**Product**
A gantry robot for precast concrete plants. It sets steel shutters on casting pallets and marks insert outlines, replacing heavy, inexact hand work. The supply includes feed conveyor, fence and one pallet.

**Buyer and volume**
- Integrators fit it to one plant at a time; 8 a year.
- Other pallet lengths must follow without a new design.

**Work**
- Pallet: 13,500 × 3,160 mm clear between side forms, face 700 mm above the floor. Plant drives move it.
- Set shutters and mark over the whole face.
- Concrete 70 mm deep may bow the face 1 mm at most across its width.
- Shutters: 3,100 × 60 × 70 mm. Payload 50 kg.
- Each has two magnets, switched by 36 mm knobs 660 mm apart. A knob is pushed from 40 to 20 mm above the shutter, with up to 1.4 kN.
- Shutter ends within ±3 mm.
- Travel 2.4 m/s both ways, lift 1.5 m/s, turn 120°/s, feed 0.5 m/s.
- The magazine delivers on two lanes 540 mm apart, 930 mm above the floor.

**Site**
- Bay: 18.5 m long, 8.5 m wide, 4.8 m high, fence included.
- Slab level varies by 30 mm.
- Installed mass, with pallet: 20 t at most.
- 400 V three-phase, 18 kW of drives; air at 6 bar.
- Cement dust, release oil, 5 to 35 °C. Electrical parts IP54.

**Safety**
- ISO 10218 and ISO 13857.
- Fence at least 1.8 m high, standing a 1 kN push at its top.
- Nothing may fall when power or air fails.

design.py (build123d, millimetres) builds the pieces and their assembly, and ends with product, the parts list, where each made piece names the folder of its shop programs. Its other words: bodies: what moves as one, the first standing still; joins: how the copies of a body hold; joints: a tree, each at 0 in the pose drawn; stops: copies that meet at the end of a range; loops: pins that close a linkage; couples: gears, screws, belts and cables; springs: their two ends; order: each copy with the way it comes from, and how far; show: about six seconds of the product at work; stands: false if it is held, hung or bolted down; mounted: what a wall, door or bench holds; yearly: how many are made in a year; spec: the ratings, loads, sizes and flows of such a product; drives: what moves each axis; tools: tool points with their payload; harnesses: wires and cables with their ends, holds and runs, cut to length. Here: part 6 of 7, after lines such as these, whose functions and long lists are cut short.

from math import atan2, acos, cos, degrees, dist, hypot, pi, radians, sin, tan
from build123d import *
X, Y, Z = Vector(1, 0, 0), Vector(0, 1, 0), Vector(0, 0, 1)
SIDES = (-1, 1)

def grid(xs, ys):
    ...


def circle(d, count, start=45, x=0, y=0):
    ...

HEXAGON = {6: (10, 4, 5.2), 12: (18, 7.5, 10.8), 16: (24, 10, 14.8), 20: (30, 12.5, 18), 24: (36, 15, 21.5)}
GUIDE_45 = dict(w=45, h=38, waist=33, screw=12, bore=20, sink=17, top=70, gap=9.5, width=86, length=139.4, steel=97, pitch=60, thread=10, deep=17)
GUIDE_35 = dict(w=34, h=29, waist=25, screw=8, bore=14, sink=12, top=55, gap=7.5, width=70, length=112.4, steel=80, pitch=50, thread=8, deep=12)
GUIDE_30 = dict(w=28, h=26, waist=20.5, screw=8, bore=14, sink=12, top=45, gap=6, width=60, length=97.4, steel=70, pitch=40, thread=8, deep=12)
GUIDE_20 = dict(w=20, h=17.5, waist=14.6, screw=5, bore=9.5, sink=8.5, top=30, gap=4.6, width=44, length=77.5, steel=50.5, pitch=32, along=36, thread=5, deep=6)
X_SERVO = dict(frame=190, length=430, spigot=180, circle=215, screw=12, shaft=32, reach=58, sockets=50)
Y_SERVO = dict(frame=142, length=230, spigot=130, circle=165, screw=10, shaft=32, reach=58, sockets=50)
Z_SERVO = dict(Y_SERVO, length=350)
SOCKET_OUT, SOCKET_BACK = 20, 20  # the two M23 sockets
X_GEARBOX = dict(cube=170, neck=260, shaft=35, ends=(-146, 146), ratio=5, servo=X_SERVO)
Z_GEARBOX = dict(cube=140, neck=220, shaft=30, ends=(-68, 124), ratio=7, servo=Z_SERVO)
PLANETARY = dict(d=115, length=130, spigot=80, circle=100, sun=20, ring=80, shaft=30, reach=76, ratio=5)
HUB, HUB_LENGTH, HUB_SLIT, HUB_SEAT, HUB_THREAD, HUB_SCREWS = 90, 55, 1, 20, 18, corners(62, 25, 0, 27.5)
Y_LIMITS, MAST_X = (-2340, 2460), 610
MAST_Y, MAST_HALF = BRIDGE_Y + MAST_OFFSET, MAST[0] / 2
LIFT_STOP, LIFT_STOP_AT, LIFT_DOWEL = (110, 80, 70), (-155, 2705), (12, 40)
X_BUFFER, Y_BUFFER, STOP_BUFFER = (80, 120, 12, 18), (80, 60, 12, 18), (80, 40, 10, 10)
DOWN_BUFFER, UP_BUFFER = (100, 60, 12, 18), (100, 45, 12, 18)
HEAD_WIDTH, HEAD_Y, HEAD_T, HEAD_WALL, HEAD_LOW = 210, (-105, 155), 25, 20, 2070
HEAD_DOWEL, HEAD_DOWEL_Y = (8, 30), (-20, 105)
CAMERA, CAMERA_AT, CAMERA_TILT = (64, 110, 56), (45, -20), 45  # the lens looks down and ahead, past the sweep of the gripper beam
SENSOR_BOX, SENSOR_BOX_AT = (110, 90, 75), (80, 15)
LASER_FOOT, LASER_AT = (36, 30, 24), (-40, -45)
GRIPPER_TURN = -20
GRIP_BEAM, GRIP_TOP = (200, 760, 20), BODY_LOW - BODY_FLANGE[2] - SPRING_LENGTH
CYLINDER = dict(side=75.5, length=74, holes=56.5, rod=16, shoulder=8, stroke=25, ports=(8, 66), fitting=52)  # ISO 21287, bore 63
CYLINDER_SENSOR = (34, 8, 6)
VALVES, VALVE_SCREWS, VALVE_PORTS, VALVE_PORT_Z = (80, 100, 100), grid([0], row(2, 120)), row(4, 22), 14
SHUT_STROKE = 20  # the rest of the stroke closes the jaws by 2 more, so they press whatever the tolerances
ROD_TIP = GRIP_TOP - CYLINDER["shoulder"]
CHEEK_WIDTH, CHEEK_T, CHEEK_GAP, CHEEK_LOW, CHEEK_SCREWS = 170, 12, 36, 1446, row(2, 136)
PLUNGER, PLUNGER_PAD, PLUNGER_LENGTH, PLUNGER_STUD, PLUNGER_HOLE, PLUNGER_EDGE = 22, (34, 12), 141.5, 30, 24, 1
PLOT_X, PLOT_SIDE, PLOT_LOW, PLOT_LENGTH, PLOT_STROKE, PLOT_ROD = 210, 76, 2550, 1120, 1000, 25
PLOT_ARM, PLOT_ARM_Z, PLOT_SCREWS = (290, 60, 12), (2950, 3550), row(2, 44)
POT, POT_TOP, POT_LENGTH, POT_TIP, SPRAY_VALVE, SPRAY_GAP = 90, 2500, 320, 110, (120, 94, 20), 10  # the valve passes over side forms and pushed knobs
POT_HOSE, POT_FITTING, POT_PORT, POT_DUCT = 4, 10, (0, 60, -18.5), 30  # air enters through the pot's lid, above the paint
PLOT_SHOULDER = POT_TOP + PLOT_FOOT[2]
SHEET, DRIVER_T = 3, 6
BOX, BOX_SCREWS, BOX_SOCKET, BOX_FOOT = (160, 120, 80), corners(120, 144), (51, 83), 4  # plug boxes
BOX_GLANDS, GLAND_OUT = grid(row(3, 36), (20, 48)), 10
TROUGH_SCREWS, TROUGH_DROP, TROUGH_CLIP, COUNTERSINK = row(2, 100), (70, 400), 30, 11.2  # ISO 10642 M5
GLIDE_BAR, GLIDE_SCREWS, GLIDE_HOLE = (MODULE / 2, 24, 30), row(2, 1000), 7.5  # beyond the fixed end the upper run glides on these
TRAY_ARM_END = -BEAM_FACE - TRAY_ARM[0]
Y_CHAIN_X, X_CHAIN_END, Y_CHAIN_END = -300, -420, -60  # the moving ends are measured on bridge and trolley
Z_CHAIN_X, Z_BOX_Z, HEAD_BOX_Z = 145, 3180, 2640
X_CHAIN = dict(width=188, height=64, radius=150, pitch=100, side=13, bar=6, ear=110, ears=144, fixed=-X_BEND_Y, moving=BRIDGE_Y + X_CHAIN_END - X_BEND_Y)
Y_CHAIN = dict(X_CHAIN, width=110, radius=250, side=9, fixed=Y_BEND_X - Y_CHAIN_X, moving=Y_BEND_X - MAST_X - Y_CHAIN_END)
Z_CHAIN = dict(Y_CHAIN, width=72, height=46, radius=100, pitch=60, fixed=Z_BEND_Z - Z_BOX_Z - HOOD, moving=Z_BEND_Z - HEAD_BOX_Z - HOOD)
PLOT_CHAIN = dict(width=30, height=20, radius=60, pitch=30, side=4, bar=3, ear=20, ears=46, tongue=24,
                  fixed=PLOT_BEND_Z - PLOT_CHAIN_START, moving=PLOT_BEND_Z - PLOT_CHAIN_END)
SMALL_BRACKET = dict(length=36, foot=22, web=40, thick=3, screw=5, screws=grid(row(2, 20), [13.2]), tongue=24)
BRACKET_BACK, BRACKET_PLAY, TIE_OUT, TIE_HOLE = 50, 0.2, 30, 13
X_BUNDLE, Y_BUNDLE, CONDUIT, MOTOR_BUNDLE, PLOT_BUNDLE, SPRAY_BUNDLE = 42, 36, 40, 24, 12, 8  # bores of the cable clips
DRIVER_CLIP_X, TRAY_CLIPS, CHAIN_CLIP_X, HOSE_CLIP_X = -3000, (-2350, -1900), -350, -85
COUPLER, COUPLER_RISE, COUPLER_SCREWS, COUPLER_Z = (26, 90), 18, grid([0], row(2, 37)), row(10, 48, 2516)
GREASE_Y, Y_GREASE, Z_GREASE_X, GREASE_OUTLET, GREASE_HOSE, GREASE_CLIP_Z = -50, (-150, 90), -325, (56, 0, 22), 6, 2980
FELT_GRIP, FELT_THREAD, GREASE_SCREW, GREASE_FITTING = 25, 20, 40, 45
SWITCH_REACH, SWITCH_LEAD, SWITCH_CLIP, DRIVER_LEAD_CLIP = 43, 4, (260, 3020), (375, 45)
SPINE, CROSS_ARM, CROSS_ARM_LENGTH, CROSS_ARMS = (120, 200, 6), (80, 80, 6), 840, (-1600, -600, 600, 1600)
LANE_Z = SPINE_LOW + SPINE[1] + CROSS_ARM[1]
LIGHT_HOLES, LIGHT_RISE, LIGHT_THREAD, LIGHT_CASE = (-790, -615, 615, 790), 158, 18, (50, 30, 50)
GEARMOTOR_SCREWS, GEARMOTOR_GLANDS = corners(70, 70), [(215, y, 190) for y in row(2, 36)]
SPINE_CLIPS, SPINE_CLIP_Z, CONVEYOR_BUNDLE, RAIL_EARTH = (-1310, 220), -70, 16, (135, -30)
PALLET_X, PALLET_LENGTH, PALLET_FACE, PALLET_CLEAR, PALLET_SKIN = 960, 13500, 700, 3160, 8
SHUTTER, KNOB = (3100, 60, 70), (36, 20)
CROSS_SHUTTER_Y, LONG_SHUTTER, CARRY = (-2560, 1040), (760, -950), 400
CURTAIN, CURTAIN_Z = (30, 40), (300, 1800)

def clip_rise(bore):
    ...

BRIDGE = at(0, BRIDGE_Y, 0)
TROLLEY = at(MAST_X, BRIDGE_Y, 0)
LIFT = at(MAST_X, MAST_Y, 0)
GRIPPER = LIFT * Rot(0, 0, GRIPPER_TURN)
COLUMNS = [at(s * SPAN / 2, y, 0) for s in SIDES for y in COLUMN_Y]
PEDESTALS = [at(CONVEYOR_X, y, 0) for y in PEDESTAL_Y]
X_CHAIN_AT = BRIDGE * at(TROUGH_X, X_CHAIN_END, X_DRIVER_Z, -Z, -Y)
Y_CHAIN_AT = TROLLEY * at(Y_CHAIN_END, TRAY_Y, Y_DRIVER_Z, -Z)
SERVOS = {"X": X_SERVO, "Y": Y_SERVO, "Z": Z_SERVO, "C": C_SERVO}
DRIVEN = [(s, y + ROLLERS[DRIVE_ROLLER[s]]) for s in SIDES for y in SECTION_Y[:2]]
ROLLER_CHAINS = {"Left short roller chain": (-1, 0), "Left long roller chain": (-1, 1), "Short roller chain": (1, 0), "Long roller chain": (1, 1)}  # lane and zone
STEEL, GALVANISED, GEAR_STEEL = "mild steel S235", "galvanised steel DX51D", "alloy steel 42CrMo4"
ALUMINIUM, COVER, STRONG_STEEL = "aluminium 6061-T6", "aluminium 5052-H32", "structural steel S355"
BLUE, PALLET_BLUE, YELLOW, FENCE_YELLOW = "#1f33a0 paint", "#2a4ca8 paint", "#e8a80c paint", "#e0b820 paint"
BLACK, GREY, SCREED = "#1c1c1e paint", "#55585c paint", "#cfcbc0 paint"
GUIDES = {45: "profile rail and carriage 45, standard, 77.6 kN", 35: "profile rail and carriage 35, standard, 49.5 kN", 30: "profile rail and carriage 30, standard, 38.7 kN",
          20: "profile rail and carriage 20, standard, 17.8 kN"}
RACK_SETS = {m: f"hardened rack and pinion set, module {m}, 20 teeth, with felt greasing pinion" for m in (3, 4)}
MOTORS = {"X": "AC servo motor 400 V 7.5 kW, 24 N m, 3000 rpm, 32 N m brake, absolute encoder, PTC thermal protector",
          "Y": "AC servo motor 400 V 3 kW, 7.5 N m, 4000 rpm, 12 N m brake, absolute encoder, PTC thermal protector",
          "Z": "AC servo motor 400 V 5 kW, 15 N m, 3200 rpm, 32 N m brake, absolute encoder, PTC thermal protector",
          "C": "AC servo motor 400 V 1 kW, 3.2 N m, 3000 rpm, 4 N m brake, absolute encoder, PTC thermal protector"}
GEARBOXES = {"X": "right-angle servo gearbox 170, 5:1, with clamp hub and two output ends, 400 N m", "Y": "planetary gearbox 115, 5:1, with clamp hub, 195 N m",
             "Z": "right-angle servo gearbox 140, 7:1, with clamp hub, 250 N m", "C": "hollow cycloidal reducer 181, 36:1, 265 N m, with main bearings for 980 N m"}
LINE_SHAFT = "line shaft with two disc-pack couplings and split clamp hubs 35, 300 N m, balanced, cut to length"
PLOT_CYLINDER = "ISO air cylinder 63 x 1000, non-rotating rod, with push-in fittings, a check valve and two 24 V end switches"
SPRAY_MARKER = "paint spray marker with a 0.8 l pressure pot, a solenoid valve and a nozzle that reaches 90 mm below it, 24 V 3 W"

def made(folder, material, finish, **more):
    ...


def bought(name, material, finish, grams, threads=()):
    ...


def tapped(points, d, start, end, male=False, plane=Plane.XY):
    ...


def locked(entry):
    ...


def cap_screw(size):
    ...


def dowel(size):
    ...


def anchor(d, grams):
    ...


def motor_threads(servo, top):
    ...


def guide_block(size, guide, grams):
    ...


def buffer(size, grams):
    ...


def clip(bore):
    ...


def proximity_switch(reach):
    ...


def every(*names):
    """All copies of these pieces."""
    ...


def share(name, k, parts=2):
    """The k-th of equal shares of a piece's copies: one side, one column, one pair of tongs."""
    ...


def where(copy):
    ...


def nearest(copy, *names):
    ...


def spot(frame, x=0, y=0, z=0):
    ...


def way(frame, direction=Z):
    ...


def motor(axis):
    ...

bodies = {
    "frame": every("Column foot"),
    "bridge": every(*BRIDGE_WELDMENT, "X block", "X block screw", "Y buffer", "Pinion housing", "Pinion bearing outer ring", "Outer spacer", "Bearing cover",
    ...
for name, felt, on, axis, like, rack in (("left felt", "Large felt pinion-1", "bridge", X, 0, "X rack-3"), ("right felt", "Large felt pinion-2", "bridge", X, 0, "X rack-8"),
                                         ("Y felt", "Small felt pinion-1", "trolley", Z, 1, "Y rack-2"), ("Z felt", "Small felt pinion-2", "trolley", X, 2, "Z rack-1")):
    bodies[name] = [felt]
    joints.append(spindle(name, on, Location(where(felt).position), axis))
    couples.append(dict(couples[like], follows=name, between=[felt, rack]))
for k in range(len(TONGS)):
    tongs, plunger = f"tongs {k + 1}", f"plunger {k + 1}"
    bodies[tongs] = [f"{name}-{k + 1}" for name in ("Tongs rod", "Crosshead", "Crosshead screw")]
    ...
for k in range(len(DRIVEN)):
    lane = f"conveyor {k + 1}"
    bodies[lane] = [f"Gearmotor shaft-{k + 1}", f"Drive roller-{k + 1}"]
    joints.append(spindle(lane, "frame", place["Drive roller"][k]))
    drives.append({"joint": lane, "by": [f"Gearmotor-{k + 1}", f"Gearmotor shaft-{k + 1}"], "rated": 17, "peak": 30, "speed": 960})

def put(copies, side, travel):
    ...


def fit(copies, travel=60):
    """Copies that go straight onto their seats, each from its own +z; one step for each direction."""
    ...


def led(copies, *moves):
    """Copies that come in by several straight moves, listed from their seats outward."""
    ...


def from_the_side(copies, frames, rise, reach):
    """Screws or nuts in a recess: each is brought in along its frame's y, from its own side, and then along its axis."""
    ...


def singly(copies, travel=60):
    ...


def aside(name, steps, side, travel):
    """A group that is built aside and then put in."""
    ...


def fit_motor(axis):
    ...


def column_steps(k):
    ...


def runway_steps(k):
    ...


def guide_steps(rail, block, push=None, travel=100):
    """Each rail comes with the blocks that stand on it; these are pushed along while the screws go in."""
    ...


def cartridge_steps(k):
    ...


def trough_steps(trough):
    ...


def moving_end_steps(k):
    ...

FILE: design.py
def head_side_steps(k):
    dowels = share("Head dowel", k)
    return aside(f"head side {k + 1}", fit(share("Head side plate", k)) + put(dowels[:2], -Z, 40) + fit(dowels[2:], 40), Z, 200)


def tongs_steps(k):
    along = way(GRIPPER, Y)
    cheeks, spacers, links, rollers = (share(name, k) for name in ("Cheek", "Pivot spacer", "Toggle link", "Crosshead roller"))
    layers = [cheeks[:1], share("Pivot pin", k), spacers[::2], rollers[::2], links[::2], share("Link pin", k) + share("Roller pin", k), share("Crosshead", k),
              share("Jaw", k), links[1::2], rollers[1::2], spacers[1::2], cheeks[1:]]
    return aside(f"tongs {k + 1}", [step for layer in layers for step in put(layer, along, 80)], -Z, 100)


def rail_steps(rail, side, travel):
    """A lane rail gets its guides, wear strips and sensors on the bench."""
    guides, strips, sensors, nuts = ([copy for copy in every(*names) if ON_RAIL[copy] == rail]
                                     for names in (("Chain guide", "Centring guide"), ("Wear strip",), ("Light barrier",), ("Sensor nut",)))
    steps = [step for layer in (guides, strips) if layer for step in put(layer, way(where(rail), -Y), 60)] + fit(sensors) + fit(nuts)
    return aside(f"fitted {rail}", fit([rail]) + steps, side, travel) if steps else put([rail], side, travel)


def lane_steps(k):
    inward, rails, screws = -SIDES[k] * X, share("Lane rail", k), share("Lane screw", k)
    steps = [step for rail in share("Drive rail", k) + rails[:4] for step in rail_steps(rail, Z, 60)] + fit(share("Rail earth stud", k))
    steps += [step for pair in zip(share("Gearmotor", k), share("Gearmotor shaft", k)) for step in fit(pair, 100)] + fit(share("Gearmotor screw", k))
    steps += put(share("Drive roller", k) + share("Drive roller axle", k), inward, 80) + put(share("Roller", k), inward, 60) + put(share("Chain idler", k), inward, 60)
    steps += [{"put": every(name), "in_place": "opened"} for name, (lane, _) in ROLLER_CHAINS.items() if lane == SIDES[k]]
    steps += [step for rail in rails[4:] for step in rail_steps(rail, inward, 80)] + fit(share("Idler nut", k))
    return aside(f"lane {k + 1}", steps, Z, 450) + fit(screws, 25)


ON_RAIL = {copy: nearest(copy, "Lane rail", "Drive rail") for copy in every("Chain guide", "Centring guide", "Wear strip", "Light barrier", "Sensor nut")}
order = [step for k in range(len(COLUMNS)) for step in column_steps(k)]
for k in range(len(PEDESTALS)):
    order += aside(f"pedestal {k + 1}", [step for name in ("Pedestal foot", "Pedestal", "Pedestal cap") for step in put(share(name, k, 4), Z, 60)], Z, 100)
order += from_the_side(every("Column anchor"), COLUMNS, 40, 200) + fit(every("Pedestal anchor"))
order += from_the_side(every("Jack bolt"), COLUMNS + PEDESTALS, -140, 200) + put(every("Jack nut"), Z, 80)
order += runway_steps(0) + runway_steps(1)
order += aside("conveyor frame", singly(every("Spine"), 250) + put(every("Spine saddle"), -Z, 60) + fit(every("Cross arm")) + put(every("Stop stub"), -Y, 60)
               + fit(every("Stop pad")), Z, 200)
order += from_the_side(every("Saddle nut"), [frame * Rot(0, 0, 90) for frame in COLUMNS + PEDESTALS], 40, 200)
order += singly(every("X end rail"), 100) + guide_steps("X rail", "X block", 150 * Y) + singly(every("X rack"), 100) + fit(every("X rack screw")) + fit(every("X buffer"))
order += [step for trough in every("Trough") for step in trough_steps(trough)] + fit(every("Trough screw"))

order += aside("bridge", fit(every("Bridge beam")) + fit(every("Y top seat", "Y lower seat", "Gearbox pad")) + put(["Carriage plate-1"], -X, 60)
               + put(["Floating carriage plate-1"], X, 60) + put(every("Bridge gusset", "Tray arm"), -Y, 450) + fit(every("Driver post")) + fit(every("Driver arm"))
               + fit(every("X driver plate")) + put(share("Limit cam", 1), Z, 60) + fit(every("Float bush")) + moving_end_steps(0), Z, 500)
order += put(every("Large felt pinion", "Large felt axle"), -Z, 150) + fit(share("Grease screw", 0))
order += put(every("X shim"), Z, 150) + put(every("Float sleeve"), -X, 60) + fit(every("X block screw", "Float screw", "Y buffer"))
order += cartridge_steps(0) + cartridge_steps(1) + fit(every("Cartridge screw"))
order += put(every("X gearbox housing", "X gearbox input", "X gearbox output"), -Y, 250) + fit(every("X gearbox screw"))
order += led(every("Left line shaft", "Right line shaft"), -90 * Z, -250 * Y) + led(every("Hub cap"), 40 * Z, -300 * Y) + fit(every("Coupling screw")) + fit_motor("X")
order += guide_steps("Y rail", "Y block", 150 * X) + singly(every("Y rack")) + fit(every("Y rack screw"))

order += aside("trolley top", fit(every("Trolley top plate")) + fit(every("Y gearbox housing", "Y gearbox input", "Y gearbox output"), 100)
               + fit(every("Y gearbox screw")) + put(every("Y pinion"), -Z, 80) + fit(["Small felt pinion-1", "Small felt axle-1"])
               + fit(["Grease screw-3"]), Z, 150)
order += fit(every("Y shim")) + put(every("Trolley bottom plate"), -Z, 60) + fit(every("Y block screw", "Y shim screw"))
mast_steps = fit(every("Mast")) + fit(every("Z seat", "Z rack seat")) + put(every("Mast foot"), -Z, 60) + put(["Mast rib-1"], -X, 150) + put(["Mast rib-2"], X, 100)
mast_steps += fit(every("Mast cap", "Mast cam")) + put(every("Head box bracket"), X, 100) + put(every("Plotter arm", "Plot stay"), Y, 60) + fit(every("Mast pad"))
mast_steps += put(every("Plot guide plate"), Y, 60) + fit(every("Plot chain arm")) + guide_steps("Z rail", "Z block", 80 * Z, 45) + moving_end_steps(2)
mast_steps += fit(every("Mast grommet"), 200) + fit(every("Z rack")) + led(every("Head box"), 10 * Y, 250 * X)
mast_steps += fit(every("Z rack screw", "Mast buffer")) + fit(every("Head box screw"), 20)
mast_steps += fit(every("Trolley back plate"), 150) + fit(every("Z block screw"))
mast_steps += aside("lift felt", fit(every("Felt bracket")) + fit(["Small felt pinion-2", "Small felt axle-2"]) + fit(["Grease screw-4"]), -X, 300)
order += aside("mast", mast_steps + put(every("Lift stop"), -X, 300) + fit(every("Lift stop dowel", "Lift stop screw", "Felt bracket screw")), Y, 300)
LOWERED = {copy: [0, 0, -250] for step in mast_steps for copy in step.get("put", ()) if copy in bodies["mast"]}  # the hoist lets the mast down
order += [dict(step, aside=LOWERED) for step in fit(every("Back plate screw"))]
order += aside("lift gearbox", fit(every("Z gearbox housing", "Z gearbox input", "Z gearbox output")) + put(every("Z pinion"), X, 80), -X, 400)
order += fit(every("Z gearbox screw")) + fit_motor("Z") + fit_motor("Y") + fit(every("Lubricator", "Limit switch"))
order += fit(every("Buffer striker")) + fit(every("Striker screw", "Trolley buffer"))

head_steps = fit(every("Head bottom plate")) + put(every("C reducer case", "C reducer input", "C reducer output"), -Z, 100) + fit(every("Reducer screw"))
head_steps += fit(every("Turn bearing inner ring", "Turn bearing outer ring")) + fit(every("Turn wheel")) + fit(every("Turn wheel screw"))
head_steps += fit(every("Turn pinion", "Turn bracket dowel")) + put(every("Turn bracket"), Z, 200) + fit(every("Turn bracket screw"), 80)
head_steps += fit(every("Upper turn bearing inner ring", "Upper turn bearing outer ring"), 150) + head_side_steps(0) + head_side_steps(1) + fit(every("Head bottom screw"))
head_steps += fit(every("Head top plate")) + fit(every("Head top screw"))
# The coupling is clamped on the motor's shaft first; its lower hub is tightened through the rear opening.
head_steps += aside("turn motor", fit(motor("C") + every("C motor rotor")) + put(every("Bellows coupling"), -Z, 60), Z, 120) + fit(every("C motor screw"))
order += aside("turning head", head_steps, -Z, 250) + fit(every("Mast foot screw"), 80)
# The dowel is pressed into the welded and anodised body on the bench, down to an anvil that stands inside the tube.
order += aside("gripper body", fit(every("Gripper body")) + fit(every("Tool flange")) + put(every("Gripper flange"), -Z, 60) + fit(every("Tool dowel"))
               + from_the_side(every("Guide bush"), [GRIPPER], 90, 100) + fit(every("Guide bush screw", "Touchdown switch")), -Z, 100) + fit(every("Tool screw"))
beam_steps = fit(every("Gripper beam")) + fit(every("Guide pin")) + fit(share("Guide cap", 0)) + fit(share("Guide cap screw", 0))
beam_steps += put(every("Tongs cylinder", "Tongs rod", "Plunger cylinder", "Plunger rod", "Cylinder sensor"), Z, 60) + fit(every("Cylinder screw"), 100)
beam_steps += tongs_steps(0) + tongs_steps(1) + fit(every("Cheek screw")) + fit(every("Crosshead screw"), 250) + put(every("Plunger stud"), -Z, 60)
beam_steps += put(every("Plunger"), -Z, 100) + fit(every("Valve terminal", "Stop sleeve"), 150) + fit(every("Valve screw")) + fit(every("Touchdown spring"), 150)
order += aside("gripper beam", beam_steps, -Z, 150) + from_the_side(share("Guide cap", 1), [GRIPPER], 20, 300)
order += from_the_side(share("Guide cap screw", 1), [GRIPPER], 40, 300)
order += aside("gripper cover", fit(every("Gripper cover")) + fit(every("Pressure switch")) + fit(every("Pressure switch screw")), way(GRIPPER, Y), 60)
order += fit(every("Gripper cover screw"))
order += fit(every("Head front cover", "Head rear cover")) + fit(every("Cover screw")) + fit(every("Camera", "Sensor box", "Laser sensor")) + fit(every("Sensor screw", "Camera screw"), 20)

order += fit(every("Feed tray", "Chain tray"), 100) + fit(every("Tray screw")) + put(every("Coupling plate"), -Y, 80) + fit(every("Coupling plate screw"))
order += fit(every("Plug coupler", "Air coupler")) + fit(every("Coupler screw")) + led(["Edge guard-1"], 20 * X, 100 * Z)
order += led(["Edge guard-2"], 20 * Y, 200 * Z)
order += aside("trolley post", [step for name in ("Post foot", "Trolley post", "Y driver plate") for step in put(every(name), Z, 60)] + moving_end_steps(1), Z, 100)
order += fit(every("Post screw")) + [{"group": "lift box", "steps": fit(every("Z box bracket")) + fit(every("Trolley box")) + fit(every("Trolley box screw"))}]
order += led(["@lift box"], 15 * Y, 200 * Z) + fit(every("Z bracket screw"))
order += [{"put": every(f"{axis} energy chain"), "in_place": "threaded"} for axis in "XYZ"] + fit(every("X end link screw", "Y end link screw", "Z end link screw"), 20)
order += put(every("Plot cylinder", "Plot rod", "Plot switch"), Y, 200) + fit(every("Plot screw"), 30)
order += [{"put": every("Plot energy chain"), "in_place": "threaded"}] + fit(every("Plot end link screw"), 20)
slide_steps = fit(every("Plot slide")) + put(every("Plot foot"), -Z, 60) + guide_steps("Plot rail", "Plot block", 45 * Z)
order += [{"group": "plot slide", "steps": slide_steps + fit(every("Slide plug", "Slide clip", "Plot chain bracket")) + fit(every("Slide clip screw", "Plot bracket screw"))}]
order += led(["@plot slide"], -40 * Z, 150 * X) + fit(every("Plot block screw"), 30) + put(every("Paint nozzle", "Spray valve"), -Z, 40)
order += fit(every("Riser clip", "Bridge clip", "Tray clip", "Motor cable clip", "Hose clip", "Switch clip", "Grease clip", "Spine clip", "Sensor clip",
                   "Trough clip", "Trolley clip", "Conduit clip", "Earth stud"))
order += fit(every("Riser clip screw", "Bridge clip screw", "Tray clip screw", "Hose clip screw", "Switch clip screw", "Grease clip screw", "Spine clip screw",
                   "Trough clip screw", "Trolley clip screw", "Conduit clip screw"), 20)
order += fit(every("Tray nut", "Trough nut"), 30)

order += lane_steps(0) + lane_steps(1) + fit(every("Stop plate")) + fit(every("Stop plate screw", "Stop buffer"))
order += fit(every("Wheel foot")) + fit(every("Wheel anchor")) + put(every("Wheel block", "Pallet wheel"), Z, 100)
order += aside("pallet", fit(every("Pallet skin")) + [step for beam in every("Pallet beam") for step in put([beam], -Z, 350)] + put(every("Pallet rib"), -Z, 350)
               + singly(every("Side form"), 100) + fit(every("Pallet lug")), Z, 100)
order += fit(every("Shutter"), 100) + fit(every("Fence foot")) + put(every("Fence post"), Z, 60) + fit(every("Fence anchor", "Post cap"))
order += fit(every("Fence panel", "Light curtain")) + fit(every("Fence screw", "Light curtain screw"))
order += fit(every("Emergency stop box", "Emergency stop button")) + fit(every("Emergency stop screw"))

# ---------------------------------------------------------------- cables and hoses
# The control cabinet stands outside the fence and is left out; its cables end in the floor duct.
#   400 V 3 AC: lockable main switch, 40 A fuses, mains filter, main contactor, DC link with braking resistor, four servo amplifiers, four conveyor inverters.
#   24 V DC, 20 A, from the cabinet's supply: a brake output on each amplifier (1 to 1.5 A), and a 2 A breaker for the fieldbus units, which draw 1.2 A.
#   Dry air, 6 bar, G1/2 at the service unit: the plotter's valve and the paint pot's regulator in the head box, and the gripper's valve terminal.
#   X, Y, Z, C motor and brake: amplifiers for 16, 7, 11 and 3 A (34, 18, 19, 5 A for a second), by the orange "power" cable of each axis.
#   X, Y, Z, C encoder: 12 V, 0.1 A, from the amplifier's feedback input, by the green "encoder" cable. The safety controller watches travel, speed and zones by these.
#   Camera, laser sensor, touchdown switch, pressure switch, cylinder sensors, plot switches, spray valve, air valves:
#     the fieldbus units (head box, sensor box, valve terminal), by "bus".
#   X limit switch: the safety controller, by its own cable in the X chain. Y and Z limit switch: the safe fieldbus inputs of the trolley box, by "bus".
#   Conveyor gear motors: one inverter each, 1.1 A, by their own cables; encoder and thermal protector: that inverter's inputs, by "feedback".
#   Light barriers (at the stop, slow down, zone clear, next shutter waiting, two along the feed): 24 V inputs of the controller, by their own leads.
#   Six emergency stops and two pairs of light curtains: two channels each to the safety controller,
#     which stops the axes and the conveyor, closes the brakes and then cuts torque and main contactor.
#   The check valves keep the tongs shut and the plotter up when air or power fails, but trapped air leaks away: a carried shutter still needs the knob catches.

HOOD_RATING = dict(amps=16, mm2=2.5, keyed="coding pins")  # size 10B: eight power contacts, eight screened signal contacts, one hose
PLOT_HOSE, EARTH_WIRE = 8, "6 mm2 green-yellow flex"


def cable(name, kind, d, *cores):
    """A cable or hose; each core is (net, colour, amps)."""
    return {"name": name, "kind": kind, "d": d, "cores": cores}


def phases(name, amps):
    return [(f"{name} {phase}", colour, amps) for phase, colour in zip("UVW", ("brown", "black", "grey"))] + [("PE", "green-yellow", 0)]


def servo_power(axis, section, d, amps):
    return cable(f"{axis} power", f"6x{section} screened robot cable orange", d, *phases(axis, amps), (f"{axis} brake+", "red 1 mm2", 1.5), (f"{axis} brake-", "blue 1 mm2", 1.5))


def servo_encoder(axis):
    cores = zip(("12V", "0V", "data+", "data-", "clock+", "clock-"), ("brown", "white", "grey", "pink", "violet", "yellow"))
    return cable(f"{axis} encoder", "6x0.34 screened twisted pair robot cable green", 8.5, *[(f"{axis} {net}", colour, 0.1) for net, colour in cores])


def bus(d, supply=""):
    return cable("bus", "4x0.5 screened twisted pair robot cable grey", d, ("+24V", "brown" + supply, 2), ("bus A", "white", 0.1), ("0V", "blue" + supply, 2), ("bus B", "black", 0.1))


def signals(name, kind, d, *nets):
    colours = ("brown", "white", "blue", "black", "grey", "pink")
    return cable(name, kind, d, *[(f"{name} {net}", colour, 0.1) for net, colour in zip(nets, colours)])


def sensor_lead(signal):
    return cable(signal, "3x0.25 robot cable", SWITCH_LEAD, ("+24V", "brown", 0.1), (signal, "black", 0.1), ("0V", "blue", 0.1))


def hose(d):
    return cable("air", f"PU hose {d}x{d - 2} blue", d)


def harness(name, ends, runs, lines, holds=None, earth=()):
    """Each line is (cable, from, to); the pins of each end are numbered in the order of its cores. earth: the two ends of a protective wire."""
    used, cables = dict.fromkeys(ends, 0), []
    for line, a, b in lines:
        cores = [[net, str(used[a] + k + 1), str(used[b] + k + 1), colour, amps] for k, (net, colour, amps) in enumerate(line["cores"])]
        used[a], used[b] = used[a] + len(cores), used[b] + len(cores)
        cables.append({"kind": line["kind"], "d": line["d"], "from": a, "to": b, **({"cores": cores} if cores else {})})
    wires = {"wires": [["PE", *(f"{key}.{used[key] + 1}" for key in earth), EARTH_WIRE]]} if earth else {}
    return {"name": name, "ends": ends, "holds": holds or {}, "runs": runs, "cables": cables, **wires}


def direct(name, lines, a, b, *via, holds=None, **how):
    return harness(name, {"a": a, "b": b}, [{"via": ["a", *via, "b"], **how}], [(line, "a", "b") for line in lines], holds)


def end(copy, by, point, out, **more):
    return {"on": copy, "by": by, "at": spot(where(copy), *point), "out": way(where(copy), out), **more}


def duct(under):
    return {"by": "open", "at": [*under[:2], 0], "out": list(Z)}


def held(copy, bore):
    return {"by": copy, "at": spot(where(copy), z=clip_rise(bore)), "along": way(where(copy), X)}


def clips(name, bore, key="c"):
    return {f"{key}{k + 1}": held(copy, bore) for k, copy in enumerate(every(name))}


def tied(copy, frame, *point):
    """A cable tie at a chain's end; the frame's x points toward the bend."""
    return {"tie": copy, "at": spot(frame, *point), "along": way(frame, X)}


def chain_length(size, more=0):
    return round(size["fixed"] + size["moving"] + pi * size["radius"] + more)


def chain_bend(axis, size):
    return [spot(where(f"{axis} energy chain-1"), size["fixed"], y) for y in (0, 2 * size["radius"])]


def chain_plug(box, toward):
    across = Vector(way(where(box))).cross(toward)
    return end(box, "heavy-duty", (0, 0, -DRIVER_T), -Z, exit=list(toward), row=list(across), **HOOD_RATING)


def end_plug(box):
    return end(box, "heavy-duty", (BOX[0] / 2 + DRIVER_T, 0, BOX[2] / 2), X, row=way(where(box), Y), **HOOD_RATING)


def gland(box, k, hand=1):
    return end(box, "lead", (-hand * (BOX[0] / 2 + GLAND_OUT), *BOX_GLANDS[k]), -hand * X)


def servo_plug(axis, side):
    size = SERVOS[axis]
    return end(f"{axis} motor housing-1", "M23", (side * size["sockets"] / 2, size["frame"] / 2 + SOCKET_OUT, size["length"] - SOCKET_BACK), Z,
               amps=28, mm2=4, keyed="power and feedback inserts differ")


def coupler_plug(k, side):
    copy = every("Plug coupler", "Air coupler")[k]
    more = dict(amps=28, mm2=4, keyed="coded inserts") if TRUNK[k]["cores"] else {}
    return end(copy, "M23" if more else "fitting", (side * COUPLER[1] / 2, 0, COUPLER_RISE), side * X, **more)


def switch_end(copy):
    return end(copy, "lead", (0, 0, 18), Z)


def light_end(copy):
    return end(copy, "lead", (0, 0, LIGHT_CASE[2]), Z)


def light_run(copy, hold, lane):
    """Down past the rail's foot, and under the cross arms to a clip on the spine."""
    x, y, _ = spot(where(copy), z=LIGHT_CASE[2] + 30)
    under = [hold["at"][0] + 40 * lane, (y + hold["at"][1]) / 2, LANE_Z - CROSS_ARM[1] - 50]
    return [copy, LIGHT_LEADS[every("Light barrier").index(copy)], [x, y, LANE_Z - 60], under, "c"]


def grease_line(name, number, *via, holds=None):
    """The hose goes on its felt pinion before the drive is built round it."""
    ends = end(f"Lubricator-{number}", "fitting", GREASE_OUTLET, X), end(f"Grease screw-{number}", "fitting", (0, 0, GREASE_FITTING), Z)
    return dict(direct(name, [cable("grease", "PU hose 6x4 black", 6)], *ends, *via, holds=holds), after=f"Grease screw-{number}")


def side_socket(s):
    return end("Trolley box-1", "M12 4", (20 * s, BOX[1] / 2 + DRIVER_T, BOX[2] / 2), Y, keyed="label")


def earth_ring(stud, out):
    return end(stud, "ring M6", (0, 0, HEXAGON[6][2]), out, row=way(where(stud)))


def bond(name, source, stud, out, length):
    """The protective earth of one link, which its guides can't carry."""
    return harness(f"{name} earth", {"a": source, "b": earth_ring(stud, out)}, [["a", length, "b"]], [], earth="ab")


TRUNK = [line for size in (("X", 4, 15, 16), ("Z", 2.5, 13, 11), ("Y", 1.5, 11.5, 7), ("C", 1, 9.5, 3)) for line in (servo_power(*size), servo_encoder(size[0]))]
TRUNK += [bus(9, " 1.5 mm2"), hose(10)]
LINES = {line["name"]: line for line in TRUNK}
FAN_X, FAN_Y, FAN_Z = (-1500, -570), TRAY_ARM_END - SHEET - COUPLER_RISE, 2840  # where the cables fan out to the couplers
FAN_IN, FAN_OUT = (860, 805, 735, 680, 635, 590, 540, 495, 460, 505), (650, 600, 550, 500, 450, 405, 370, 415)
LIGHT_LEADS = (955, 835, 1180, 835, 780, 780, 750, 585, 1030, 585, 480, 480)
RISER_HOLDS = clips("Riser clip", X_BUNDLE)
TONGUE_TIE, TIE_RISE = 16, SPRAY_BUNDLE / 2
HEAD_SOCKETS, PLOT_PORT = -BOX[0] / 2 - DRIVER_T, -PLOT_SIDE / 2 - 16
TROLLEY_PLUGS = {f"{axis} {kind}": servo_plug(axis, side) for axis in "YZ" for kind, side in (("power", 1), ("encoder", -1))}
# The trunk runs unbroken from the floor duct to the couplers, and from there to the Y and Z motors and the trolley box.
harnesses = [
    harness("Feed",
            {"duct": duct(RISER_HOLDS["c4"]["at"]), "limit": switch_end("Limit switch-1"), "earth": earth_ring("Earth stud-4", -Y),
             **{name: coupler_plug(k, -1) for k, name in enumerate(LINES)}},
            [{"via": ["duct", 303, "c4", 1005, "c5", 1005, "c6", 700, [-3270, 2880, 2600], "c3", 1005, "c2", 1005, "c1", 675, [-3310, 270, 2780], "fixed"], "cover": "ties"},
             {"via": ["fixed", chain_length(X_CHAIN, TROUGH_CLIP + TIE_OUT), *chain_bend("X", X_CHAIN), "moving"], "chain": True},
             {"via": ["moving", 420, "b1", 705, "b2", 455, "b3", 470, "fan"], "cover": "ties"}, ["fan", 420, "earth"],
             ["limit", 360, spot(BRIDGE, -2750, 255, 2800), "s1", 600, spot(BRIDGE, -2880, 40, 3230), "s2", 245, spot(BRIDGE, -2900, -270, 3215), "b1"],
             *(["fan", length, spot(BRIDGE, FAN_X[0] + 40 + 10 * k, FAN_Y, COUPLER_Z[k] + 45), name] for k, (length, name) in enumerate(zip(FAN_IN, LINES)))],
            [(line, "duct", name) for name, line in LINES.items()] + [(sensor_lead("X limit"), "duct", "limit")],
            {**RISER_HOLDS, "fixed": held("Trough clip-1", X_BUNDLE), "moving": tied("X driver plate-1", X_CHAIN_AT, -TIE_OUT, 0, X_BUNDLE / 2),
             **clips("Bridge clip", X_BUNDLE, "b"), **clips("Switch clip", SWITCH_LEAD, "s"),
             "fan": {"at": spot(BRIDGE, FAN_X[0], FAN_Y + 30, FAN_Z), "along": [0.2, -0.25, -1]}}, earth=("duct", "earth")),
    harness("X motor",
            {"power": coupler_plug(0, 1), "encoder": coupler_plug(1, 1), "motor": servo_plug("X", 1), "feedback": servo_plug("X", -1)},
            [["power", 570, "up"], ["encoder", 530, "up"], {"via": ["up", 460, "clip", 900, spot(BRIDGE, -100, FAN_Y - 15, 2750), "down"], "cover": "ties"},
             ["down", 515, spot(BRIDGE, 0, FAN_Y, 1900), "motor"], ["down", 385, spot(BRIDGE, -25, FAN_Y, 1950), "feedback"]],
            [(LINES["X power"], "power", "motor"), (LINES["X encoder"], "encoder", "feedback")],
            {"clip": held("Motor cable clip-1", MOTOR_BUNDLE), "up": {"at": spot(BRIDGE, -480, FAN_Y, 2600), "along": list(Z)},
             "down": {"at": spot(BRIDGE, -100, FAN_Y, 2150), "along": list(Z)}}),
    harness("Y chain",
            {"box": end_plug("Trolley box-1"), "beam": earth_ring("Earth stud-5", Y), "earth": earth_ring("Earth stud-2", Y),
             **{f"{name} plug": plug for name, plug in TROLLEY_PLUGS.items()}, **{name: coupler_plug(k, 1) for k, name in enumerate(LINES) if k > 1}},
            [*([name, length, "fan"] for length, name in zip(FAN_OUT, list(LINES)[2:])), ["beam", 340, "fan"], {"via": ["fan", 315, "fixed"], "cover": "ties"},
             {"via": ["fixed", chain_length(Y_CHAIN, Y_CHAIN_X - CHAIN_CLIP_X + TIE_OUT), *chain_bend("Y", Y_CHAIN), "moving"], "chain": True},
             {"via": ["moving", 157, "clip"], "cover": "ties"}, ["clip", 180, "earth"],
             ["clip", 525, spot(TROLLEY, -200, 20, 3600), spot(TROLLEY, -300, 20, 3700), "Y power plug"],
             ["clip", 420, spot(TROLLEY, -200, -20, 3580), spot(TROLLEY, -295, -40, 3660), "Y encoder plug"],
             ["clip", 570, spot(TROLLEY, -200, 30, 3570), spot(TROLLEY, -270, 190, 3660), "Z power plug"],
             ["clip", 475, spot(TROLLEY, -190, 10, 3550), spot(TROLLEY, -265, 150, 3620), "Z encoder plug"],
             {"via": ["clip", 390, spot(TROLLEY, -110, -25, 3545), "conduit"], "cover": "ties"},
             {"via": ["conduit", 455, spot(TROLLEY, 310, 70, 3530), "box"], "cover": "conduit 29"}],
            [(line, line["name"], f"{line['name']} plug" if line["name"] in TROLLEY_PLUGS else "box") for line in TRUNK[2:]],
            {"fixed": held("Tray clip-1", Y_BUNDLE), "moving": tied("Y driver plate-1", Y_CHAIN_AT, -TIE_OUT, 0, clip_rise(Y_BUNDLE)), "clip": held("Trolley clip-1", Y_BUNDLE),
             "conduit": held("Conduit clip-1", CONDUIT), "fan": {"at": spot(BRIDGE, FAN_X[1], FAN_Y + 30, FAN_Z), "along": [0.1, 0.35, 1]}}, earth=("beam", "earth")),
    dict(direct("Z chain", TRUNK[6:], dict(chain_plug("Trolley box-1", Z), after="Z bracket screw-1"), chain_plug("Head box-1", Z), chain_length(Z_CHAIN), chain=True),
         after="Head box screw-1"),
    direct("C power", [LINES["C power"]], gland("Head box-1", 3, -1), servo_plug("C", 1), 525, spot(LIFT, 90, 90, 2830), spot(LIFT, 22, 160, 2720)),
    direct("C encoder", [LINES["C encoder"]], gland("Head box-1", 1, -1), servo_plug("C", -1), 540, spot(LIFT, 60, 90, 2840), spot(LIFT, -12, 160, 2720)),
    direct("Sensor bus", [bus(6)], end("Head box-1", "M12 4", (HEAD_SOCKETS, -28, 28), -X), end("Sensor box-1", "M12 4", (-SENSOR_BOX[0] / 2, 0, SENSOR_BOX[2] / 2), -X), 635,
           spot(LIFT, 105, 60, 2350), spot(LIFT, 50, 190, 2290), spot(LIFT, -70, 250, 2215)),
    direct("Camera", [bus(6)], end("Sensor box-1", "M12 4", (SENSOR_BOX[0] / 2, 0, SENSOR_BOX[2] / 2), X), end("Camera-1", "M12 4", (-CAMERA[0] / 2, 20, CAMERA[2] / 2), -X), 225,
           spot(LIFT, -125, -125, 2185)),
    direct("Laser sensor", [sensor_lead("distance")], end("Head box-1", "M8", (HEAD_SOCKETS, 5, 28), -X, keyed="label"), end("Laser sensor-1", "lead", (LASER_FOOT[0] / 2, 0, LASER_FOOT[2] / 2), X), 435,
           spot(LIFT, 130, 20, 2260), spot(LIFT, 122, 25, 2170)),
    direct("Plotter up", [hose(PLOT_HOSE)], end("Head box-1", "fitting", (HEAD_SOCKETS, -28, 54), -X), end("Plot cylinder-1", "fitting", (PLOT_PORT, 0, 20), -X), 280,
           spot(LIFT, 100, 55, 2470), spot(LIFT, 85, 100, 2520)),
    direct("Lower plot switch", [sensor_lead("plotter down")], end("Head box-1", "M8", (HEAD_SOCKETS, 5, 54), -X, keyed="label"),
           end("Plot switch-1", "lead", (0, 0, CYLINDER_SENSOR[2]), Z), 200, spot(LIFT, 140, 50, 2500), spot(LIFT, 130, 80, 2570)),
    harness("Plotter down",
            {"air": dict(gland("Head box-1", 5, -1), by="fitting"), "input": gland("Head box-1", 2, -1),
             "port": end("Plot cylinder-1", "fitting", (PLOT_PORT, 0, PLOT_LENGTH - 20), -X), "switch": end("Plot switch-2", "lead", (0, 0, CYLINDER_SENSOR[2]), Z)},
            [["air", 245, "c1"], ["input", 240, "c1"], {"via": ["c1", 605, "c2"], "cover": "ties"}, ["c2", 210, spot(LIFT, 85, 85, 3650), "port"], ["c2", 105, "switch"]],
            [(hose(PLOT_HOSE), "air", "port"), (sensor_lead("plotter up"), "input", "switch")], clips("Hose clip", PLOT_BUNDLE)),
    harness("Spray valve",
            {"output": gland("Head box-1", 0, -1), "valve": end("Spray valve-1", "M8", (0, SPRAY_VALVE[1] / 2, SPRAY_VALVE[2] / 2), Y),
             "pot": end("Paint nozzle-1", "fitting", POT_PORT, Y)},
            [["output", 390, spot(LIFT, 110, 120, 2860), "fixed"],
             {"via": ["fixed", chain_length(PLOT_CHAIN, 2 * TONGUE_TIE), *chain_bend("Plot", PLOT_CHAIN), "moving"], "chain": True},
             ["moving", 370, "s3", 291, "s2", 291, "s1", 315, "valve"], ["s1", 120, spot(LIFT, PLOT_X - 10, 240, POT_TOP - 5), "pot"]],
            [(sensor_lead("spray"), "output", "valve"), (hose(POT_HOSE), "output", "pot")],
            {**clips("Slide clip", SPRAY_BUNDLE, "s"),
             "fixed": tied("Plot energy chain-1", where("Plot energy chain-1"), -TONGUE_TIE, PLOT_CHAIN["bar"] + TIE_RISE - PLOT_CHAIN["height"] / 2),
             "moving": tied("Plot chain bracket-1", where("Plot chain bracket-1"), -SMALL_BRACKET["length"] / 2 - TONGUE_TIE, SMALL_BRACKET["thick"] + TIE_RISE,
                            SMALL_BRACKET["web"] - 15)}),
]
# These are plugged through the gripper body's hand opening, before its cover goes on.
inside = [
    direct("Touchdown switch", [sensor_lead("touchdown")], switch_end("Touchdown switch-1"), end("Valve terminal-1", "M8", (20, -35, VALVES[2]), Z, keyed="label"), 220,
           spot(GRIPPER, 60, -10, 1810), spot(GRIPPER, 40, -25, 1850)),
    direct("Pressure switch", [sensor_lead("pressure")], end("Pressure switch-1", "lead", (-5, 0, 0), -Z), end("Valve terminal-1", "M8", (25, 35, VALVES[2]), Z, keyed="label"), 230),
    direct("Pressure line", [hose(4)], end("Pressure switch-1", "fitting", (4, 0, 0), -Z), end("Valve terminal-1", "fitting", (-25, 35, VALVES[2]), Z), 250),
]
# The gripper's cable and hose hang down the mast and through the hollow reducer, and twist there.
for name, line, by, s, length in (("Gripper bus", bus(6), "M12 4", -1, 930), ("Gripper air", hose(6), "fitting", 1, 970)):
    inside.append(direct(name, [line], end("Head box-1", "lead", (0, -BOX[1] / 2 - GLAND_OUT, BOX[2] / 2 + 5 * s), -Y), end("Valve terminal-1", by, (0, 10 * s, VALVES[2]), Z), length,
                         spot(LIFT, 0, 6 * s, HEAD_BOX_Z - 90), spot(LIFT, 0, 6 * s, HEAD_LOW)))
harnesses += [dict(line, after="Guide cap screw-5") for line in inside]
for k, s in enumerate(SIDES):
    for kind, side, lengths in (("Tongs", 1, (255, 310, 135)), ("Plunger", -1, (375, 420, 280))):
        sensor = nearest(f"{kind} cylinder-{k + 1}", "Cylinder sensor")
        harnesses.append(direct(f"{kind} {k + 1} sensor", [sensor_lead(f"{kind.lower()} {k + 1}")],
                                end("Valve terminal-1", "M8", (-side * 15, s * VALVES[1] / 2, 20), s * Y, keyed="label"),
                                end(sensor, "lead", (0, -s * side * CYLINDER_SENSOR[1] / 2, CYLINDER_SENSOR[2] / 2 + 0.5), -s * side * Y), lengths[2]))
        for n, (stroke, port) in enumerate(zip(("in", "out"), VALVE_PORTS[::-s])):
            harnesses.append(direct(f"{kind} {k + 1} {stroke}", [hose(6)], end("Valve terminal-1", "fitting", (side * (VALVES[0] / 2 + 8), port, VALVE_PORT_Z), side * X),
                                    end(f"{kind} cylinder-{k + 1}", "fitting", (CYLINDER["fitting"], 0, CYLINDER["ports"][n]), X), lengths[n],
                                    spot(GRIPPER, side * (115 + 20 * n), s * 120, GRIP_TOP + 14 + 20 * n)))
for k, copy in enumerate(every("Gearmotor")):
    hold, far, lane, stud = held(f"Spine clip-{k + 1}", CONVEYOR_BUNDLE), held(f"Sensor clip-{k + 1}", SWITCH_LEAD), DRIVEN[k][0], f"Rail earth stud-{k + 1}"
    lights = share("Light barrier", k // 2)
    near, lone, beside = lights[2 * (k % 2):][:2], lights[4 + k % 2], spot(Location(hold["at"]), 90 * lane, 0, 110)
    lines = {"power": cable("conveyor", "4x1.5 screened cable grey", 9, *phases(f"conveyor {k + 1}", 1.1)),
             "feedback": signals(f"feedback {k + 1}", "6x0.25 screened twisted pair cable grey", 7, "24V", "A", "0V", "B", "protector out", "protector in"),
             **{light: sensor_lead(light) for light in near}}
    ends = {"duct": duct(hold["at"]), **{key: end(copy, "lead", point, X) for key, point in zip(lines, GEARMOTOR_GLANDS)}, **{light: light_end(light) for light in near}}
    runs = [[key, {-1: 670, 1: 815}[lane], beside, "c"] for key in ("power", "feedback")] + [light_run(light, hold, lane) for light in near]
    harnesses += [harness(f"Conveyor {k + 1}", ends, runs + [{"via": ["c", 590, "duct"], "cover": "ties"}], [(line, key, "duct") for key, line in lines.items()], {"c": hold}),
                  harness(f"Feed sensor {k + 1}", {lone: light_end(lone), "duct": duct(far["at"])}, [light_run(lone, far, lane) + [590, "duct"]],
                          [(sensor_lead(lone), lone, "duct")], {"c": far}),
                  dict(bond(f"Conveyor {k + 1}", end(copy, "lead", (30, 70 * lane, 75), lane * Y), stud, -lane * Y, 160), after=stud)]
harnesses += [
    dict(direct("Y limit", [sensor_lead("Y limit")], switch_end("Limit switch-2"), side_socket(1), 355, spot(TROLLEY, 70, -10, 3210), spot(TROLLEY, 160, 100, 3205)),
         after="Limit switch-2"),
    dict(direct("Z limit", [sensor_lead("Z limit")], switch_end("Limit switch-3"), side_socket(-1), 270, spot(TROLLEY, 60, 90, 3163)), after="Limit switch-3"),
    grease_line("Y grease", 3, 160, spot(TROLLEY, -132, -5, 3235)),
    grease_line("Z grease", 4, 280, "c1", 325, spot(TROLLEY, -305, 235, 2800), holds=clips("Grease clip", GREASE_HOSE)),
    *(grease_line(f"X grease {k + 1}", k + 1, 590, spot(BRIDGE, s * 2765, -370, 3040), spot(BRIDGE, s * 2715, -400, 2880)) for k, s in enumerate(SIDES)),
    bond("Frame", duct(spot(where("Earth stud-1"), 0, -15, 20)), "Earth stud-1", -X, 405),
    bond("Mast", gland("Head box-1", 4, -1), "Earth stud-3", -Y, 235),
]
for k, copy in enumerate(every("Emergency stop box")):
    foot, line = where(nearest(copy, "Fence foot")), signals(f"stop {k + 1}", "4x0.5 cable grey", 6, "1 out", "1 in", "2 out", "2 in")
    plug = end(copy, "M12 4", (0, 0, -GLAND_OUT), -Z, exit=list(-Z), fitted_in_place=True)
    harnesses.append(dict(direct(f"Emergency stop {k + 1}", [line], plug, duct(spot(foot)), 1320, spot(foot, z=600)), after="Fence post-1"))
for k, copy in enumerate(every("Light curtain")):
    line, plug = signals(f"curtain {k + 1}", "4x0.5 cable grey", 6, "24V", "channel 1", "0V", "channel 2"), end(copy, "M12 4", (0, CURTAIN_Z[0], 25), -Y)
    outward = 1 if plug["at"][1] > 0 else -1
    harnesses.append(direct(f"Light curtain {k + 1}", [line], plug, duct((plug["at"][0], plug["at"][1] + 60 * outward)), 280))

DOWN = PALLET_FACE + SHUTTER[2] + 1 - CHEEK_LOW
PLOT_DOWN = PALLET_FACE + SPRAY_GAP - (POT_TOP - POT_LENGTH - PLOT_STROKE)
OPEN, SHUT = ({f"tongs {k}": stroke for k in (1, 2)} for stroke in (-SHUT_STROKE, 0))
PRESSED, RAISED = ({f"plunger {k}": stroke for k in (1, 2)} for stroke in (ROD_TIP - PLUNGER_LENGTH - CHEEK_LOW - KNOB[1], 0))
show = [
    {"move": {"X travel": LONG_SHUTTER[1] - MAST_Y, "Y travel": LONG_SHUTTER[0] - MAST_X, "C turn": -GRIPPER_TURN, **OPEN}, "seconds": 1},
    {"move": {"Z lift": DOWN}, "seconds": 0.8},
    {"move": SHUT, "seconds": 0.3},
    {"move": {"Z lift": DOWN + CARRY, "shutter.slide": CARRY}, "seconds": 0.6},
    {"move": {"C turn": -GRIPPER_TURN - 180, "shutter.turn": -180}, "seconds": 1.8},
    {"move": {"Z lift": DOWN, "shutter.slide": 0}, "seconds": 0.6},
    {"move": PRESSED, "seconds": 0.3},
    {"move": {**RAISED, **OPEN}, "seconds": 0.3},
    {"move": {"Z lift": DOWN + CARRY, "plot": 0.15 * PLOT_STROKE}, "seconds": 0.5},
    {"move": {"Y travel": 1100, "plot": 0.85 * PLOT_STROKE}, "seconds": 2.4},
    {"move": {"Z lift": PLOT_DOWN, "plot": PLOT_STROKE}, "seconds": 0.5},
    {"move": {"X travel": -1900}, "seconds": 0.8},
    {"move": {"Z lift": 0, "plot": 0.85 * PLOT_STROKE}, "seconds": 0.6},
]

product = {
    "name": "Precast concrete shuttering gantry robot",
    "yearly": 8,
    "pieces": {
        "Column foot": made("column_foot", STEEL, SCREED),
        "Column web": made("column_web", STEEL, BLUE),
        "Column flange": made("column_flange", STEEL, BLUE),
        "Column cap": made("column_cap", STEEL, BLUE),
        "Column anchor": anchor(24, 350),
        "Runway saddle": made("runway_saddle", STEEL, BLUE),
        "Runway middle": made("runway_middle", STEEL, BLUE),
        "Runway end": made("runway_end", STEEL, BLUE),
        "Runway end plate": made("runway_end_plate", STEEL, BLUE),
        "Runway end rib": made("runway_end_rib", STEEL, BLUE),
        "X buffer": buffer(X_BUFFER, 570),
        "X seat": made("x_seat", STEEL, BLUE),
        "X rail": bought(GUIDES[45], "bearing steel", "ground steel", 31200),
        "X end rail": bought(GUIDES[45], "bearing steel", "ground steel", 15600),
        "X rail screw": cap_screw("M12x40"),
        "X rack": bought(RACK_SETS[4], "steel C45", "blackened steel", 32000),
        "X rack screw": cap_screw("M10x45"),
        "Trough arm": made("trough_arm", STEEL, BLUE),
        "Trough": made("trough", GALVANISED, "zinc steel"),
        "Trough screw": locked({"bought": "ISO10642 M5x12"}),
        "Glide bar": bought("glide bar for energy chain troughs, 24 x 30 x 1500, with threaded inserts M6", "UHMW-PE", "black plastic", 1020,
                            tapped(grid(GLIDE_SCREWS, [-GLIDE_BAR[2] / 2]), 6, 0, -16, plane=Plane.XZ)),
        "Glide bar screw": cap_screw("M6x16"),
        "Cable riser": made("cable_riser", STEEL, BLUE),
        "X block": guide_block(45, GUIDE_45, 2730),
        "Bridge beam": made("bridge_beam", STEEL, YELLOW),
        "Carriage plate": made("carriage_plate", STEEL, YELLOW),
        "Floating carriage plate": made("floating_carriage_plate", STEEL, YELLOW),
        "Bridge gusset": made("bridge_gusset", STEEL, YELLOW),
        "Gearbox pad": made("gearbox_pad", STEEL, YELLOW),
        "Y top seat": made("y_top_seat", STEEL, YELLOW),
        "Y lower seat": made("y_lower_seat", STEEL, YELLOW),
        "Tray arm": made("tray_arm", STEEL, YELLOW),
        "Driver post": made("driver_post", STEEL, YELLOW),
        "Driver arm": made("driver_arm", STEEL, YELLOW),
        "X driver plate": made("x_driver_plate", STEEL, GREY),
        "X block screw": cap_screw("M10x40"),
        "X shim": made("x_shim", STEEL, "ground steel"),
        "Float bush": bought("wrapped composite bush 20 x 23 x 25", "mild steel strip with sintered bronze and PTFE lining", "tin-plated steel", 19),
        "Float sleeve": made("float_sleeve", GEAR_STEEL, "blackened steel"),
        "Float screw": cap_screw("M10x50"),
        "Y buffer": buffer(Y_BUFFER, 400),
        "Pinion housing": made("pinion_housing", "steel C45", "blackened steel"),
        "X pinion": bought(RACK_SETS[4], "case-hardening steel 16MnCr5", "ground steel", 2600),
        "Pinion key": bought("parallel key DIN 6885 B 10 x 8 x 40", "steel C45", "bright steel", 25),
        "Pinion bearing inner ring": bought("ball bearing 6207-2RS, 35 x 72 x 17, 27 kN", "bearing steel", "bright steel", 100),
        "Pinion bearing outer ring": bought("ball bearing 6207-2RS, 35 x 72 x 17, 27 kN", "bearing steel", "bright steel", 190),
        "Inner spacer": made("inner_spacer", "steel C45", "bright steel"),
        "Outer spacer": made("outer_spacer", "steel C45", "bright steel"),
        "Bearing cover": made("bearing_cover", STEEL, "blackened steel"),
        "Cartridge screw": cap_screw("M10x40"),
        "X gearbox housing": bought(GEARBOXES["X"], "aluminium", BLACK, 17000, motor_threads(X_SERVO, X_GEARBOX["neck"])),
        "X gearbox input": bought(GEARBOXES["X"], "steel", "ground steel", 1600),
        "X gearbox output": bought(GEARBOXES["X"], "steel", "ground steel", 5800),
        "X gearbox screw": cap_screw("M10x25"),
        "Left line shaft": bought(LINE_SHAFT, "steel", BLACK, 24500),
        "Right line shaft": bought(LINE_SHAFT, "steel", BLACK, 23400),
        "Hub spacer": made("inner_spacer", "steel C45", "bright steel"),
        "Hub cap": bought(LINE_SHAFT, "steel", BLACK, 1100, tapped(HUB_SCREWS, 8, HUB_SLIT / 2, HUB_THREAD, plane=Plane.YZ)),
        "Coupling screw": cap_screw("M8x35"),
        "X motor housing": bought(MOTORS["X"], "aluminium", BLACK, 14000),
        "X motor stator": bought(MOTORS["X"], "steel", "copper", 11500),
        "X motor brake": bought(MOTORS["X"], "steel", "zinc steel", 2500),
        "X motor encoder": bought(MOTORS["X"], "aluminium", "green plastic", 300),
        "X motor rotor": bought(MOTORS["X"], "steel", "bright steel", 7700),
        "X motor screw": cap_screw("M12x30"),
        "Y rail": bought(GUIDES[35], "bearing steel", "ground steel", 17100),
        "Y rail screw": cap_screw("M8x30"),
        "Y rack": bought(RACK_SETS[3], "steel C45", "blackened steel", 15900),
        "Y rack screw": cap_screw("M8x30"),
        "Feed tray": made("feed_tray", GALVANISED, "zinc steel"),
        "Chain tray": made("chain_tray", GALVANISED, "zinc steel"),
        "Tray screw": cap_screw("M6x12"),
        "Coupling plate": made("coupling_plate", GALVANISED, "zinc steel"),
        "Coupling plate screw": cap_screw("M6x12"),
        "Plug coupler": bought("M23 plug coupler on a foot, 630 V 28 A", "zinc", "nickel", 180),
        "Air coupler": bought("hose coupler 10 mm on a foot, 10 bar", "brass", "nickel", 180),
        "Coupler screw": cap_screw("M4x8"),
        "Y block": guide_block(35, GUIDE_35, 1450),
        "Trolley top plate": made("trolley_top_plate", ALUMINIUM, "aluminium"),
        "Trolley bottom plate": made("trolley_bottom_plate", ALUMINIUM, "aluminium"),
        "Y block screw": cap_screw("M8x35"),
        "Y shim": made("y_shim", STEEL, "ground steel"),
        "Y shim screw": cap_screw("M8x40"),
        "Trolley back plate": made("trolley_back_plate", ALUMINIUM, "aluminium"),
        "Back plate screw": cap_screw("M10x40"),
        "Y gearbox housing": bought(GEARBOXES["Y"], "steel", "dark grey paint", 5200, motor_threads(Y_SERVO, PLANETARY["length"])
                                    + tapped(circle(PLANETARY["circle"], 4), 10, 0, 18)),
        "Y gearbox input": bought(GEARBOXES["Y"], "steel", "ground steel", 850),
        "Y gearbox output": bought(GEARBOXES["Y"], "steel", "ground steel", 1350),
        "Y gearbox screw": cap_screw("M10x40"),
        "Y pinion": bought(RACK_SETS[3], "case-hardening steel 16MnCr5", "ground steel", 750),
        "Y motor housing": bought(MOTORS["Y"], "aluminium", BLACK, 4200),
        "Y motor stator": bought(MOTORS["Y"], "steel", "copper", 3400),
        "Y motor brake": bought(MOTORS["Y"], "steel", "zinc steel", 1100),
        "Y motor encoder": bought(MOTORS["Y"], "aluminium", "green plastic", 300),
        "Y motor rotor": bought(MOTORS["Y"], "steel", "bright steel", 2000),
        "Y motor screw": cap_screw("M10x30"),
        "Z block": guide_block(30, GUIDE_30, 880),
        "Z block screw": cap_screw("M8x30"),
        "Z gearbox housing": bought(GEARBOXES["Z"], "aluminium", BLACK, 8500, motor_threads(Z_SERVO, Z_GEARBOX["neck"])),
        "Z gearbox input": bought(GEARBOXES["Z"], "steel", "ground steel", 1100),
        "Z gearbox output": bought(GEARBOXES["Z"], "steel", "ground steel", 3200),
        "Z gearbox screw": cap_screw("M10x35"),
        "Z pinion": bought(RACK_SETS[3], "case-hardening steel 16MnCr5", "ground steel", 750),
        "Z motor housing": bought(MOTORS["Z"], "aluminium", BLACK, 6000),
        "Z motor stator": bought(MOTORS["Z"], "steel", "copper", 7200),
        "Z motor brake": bought(MOTORS["Z"], "steel", "zinc steel", 1500),
        "Z motor encoder": bought(MOTORS["Z"], "aluminium", "green plastic", 300),
        "Z motor rotor": bought(MOTORS["Z"], "steel", "bright steel", 4000),
        "Z motor screw": cap_screw("M10x30"),
        "Lift stop": made("lift_stop", ALUMINIUM, "aluminium"),
        "Lift stop screw": cap_screw("M12x45"),
        "Lift stop dowel": dowel(LIFT_DOWEL),
        "Buffer striker": made("buffer_striker", STEEL, "zinc steel"),
        "Striker screw": cap_screw("M10x40"),
        "Trolley buffer": buffer(DOWN_BUFFER, 620),
        "Post foot": made("post_foot", STEEL, GREY),
        "Trolley post": made("trolley_post", STEEL, GREY),
        "Y driver plate": made("y_driver_plate", STEEL, GREY),
        "Post screw": cap_screw("M8x25"),
        "Z box bracket": made("z_box_bracket", STEEL, GREY),
        "Z bracket screw": cap_screw("M8x25"),
        "Felt bracket": made("felt_bracket", STEEL, "zinc steel"),
        "Felt bracket screw": cap_screw("M8x35"),
        "Lubricator": bought("gas-driven grease cartridge 125 ml on a foot M10", "PA6", "white plastic", 260, tapped([(0, 0)], 10, 0, -12, True)),
        "Large felt pinion": bought(RACK_SETS[4], "felt", "#c9bfa4 plastic", 70),
        "Large felt axle": bought(RACK_SETS[4], "steel", "zinc steel", 95, tapped([(0, 0)], 10, 0, FELT_THREAD)),
        "Small felt pinion": bought(RACK_SETS[3], "felt", "#c9bfa4 plastic", 26),
        "Small felt axle": bought(RACK_SETS[3], "steel", "zinc steel", 75, tapped([(0, 0)], 10, 0, FELT_THREAD)),
        "Grease screw": locked(bought("hollow screw M10 x 40 with a push-in fitting", "steel", "zinc steel", 42, tapped([(0, 0)], 10, -15, -GREASE_SCREW, True))),
        "Limit switch": proximity_switch(SWITCH_REACH),
        "Limit cam": made("limit_cam", STEEL, YELLOW),
        "Mast": made("mast", STEEL, YELLOW),
        "Mast foot": made("mast_foot", STEEL, YELLOW),
        "Mast rib": made("mast_rib", STEEL, YELLOW),
        "Mast cap": made("mast_cap", STRONG_STEEL, YELLOW),
        "Mast pad": made("mast_pad", STEEL, YELLOW),
        "Z seat": made("z_seat", STEEL, YELLOW),
        "Z rack seat": made("z_rack_seat", STEEL, YELLOW),
        "Mast cam": made("mast_cam", STEEL, YELLOW),
        "Head box bracket": made("head_box_bracket", STEEL, YELLOW),
        "Plotter arm": made("plotter_arm", STEEL, YELLOW),
        "Z rail": bought(GUIDES[30], "bearing steel", "ground steel", 7000),
        "Z rail screw": cap_screw("M8x25"),
        "Z rack": bought(RACK_SETS[3], "steel C45", "blackened steel", 7100),
        "Z rack screw": cap_screw("M8x30"),
        "Mast buffer": buffer(UP_BUFFER, 550),

        "Plot cylinder": bought(PLOT_CYLINDER, "aluminium", "aluminium", 6800, tapped(grid(PLOT_SCREWS, [z - PLOT_LOW
                                for z in PLOT_ARM_Z]), 8, PLOT_SIDE / 2, PLOT_SIDE / 2 - 10, plane=Plane.XZ)),
        "Plot rod": bought(PLOT_CYLINDER, "stainless steel", "stainless steel", 4200, tapped([(0, 0)], 16, PLOT_SHOULDER - PLOT_LOW, POT_TOP - PLOT_LOW - 20, True)),
        "Plot screw": cap_screw("M8x20"),
        "Paint nozzle": locked(bought(SPRAY_MARKER, "aluminium", "stainless steel", 1650, tapped([(0, 0)], 16, 0, -23))),
        "Spray valve": bought(SPRAY_MARKER, "aluminium", "#1d2c44 paint", 550),
        "Plot switch": bought(PLOT_CYLINDER, "PA6", "black plastic", 8),
        "Plot guide plate": made("plot_guide_plate", STEEL, YELLOW),
        "Plot stay": made("plot_stay", STEEL, YELLOW),
        "Plot slide": made("plot_slide", STEEL, "zinc steel"),
        "Plot foot": made("plot_foot", STEEL, "zinc steel"),
        "Plot rail": bought(GUIDES[20], "bearing steel", "ground steel", 2920),
        "Plot rail screw": cap_screw("M5x16"),
        "Plot block": guide_block(20, GUIDE_20, 300),
        "Plot block screw": cap_screw("M5x20"),
        "Slide plug": bought("ribbed tube plug 50 x 50", "LDPE", "black plastic", 20),
        "Slide clip": clip(SPRAY_BUNDLE),
        "Slide clip screw": cap_screw("M6x8"),
        "Plot chain arm": made("plot_chain_arm", STEEL, YELLOW),
        "Plot energy chain": bought("energy chain 30 x 20, R60, 0.85 m", "PA6-GF30", "black plastic", 250),
        "Plot end link screw": cap_screw("M6x12"),
        "Plot chain bracket": bought("moving-end bracket with tie tongue for energy chains 20 high", "steel", "zinc steel", 55),
        "Plot bracket screw": cap_screw("M5x8"),
        "Head top plate": made("head_top_plate", ALUMINIUM, "aluminium"),
        "Head bottom plate": made("head_bottom_plate", ALUMINIUM, "aluminium"),
        "Head side plate": made("head_side_plate", ALUMINIUM, "aluminium"),
        "Head dowel": dowel(HEAD_DOWEL),
        "Head bottom screw": cap_screw("M10x45"),
        "Head top screw": cap_screw("M10x45"),
        "Mast foot screw": cap_screw("M10x65"),
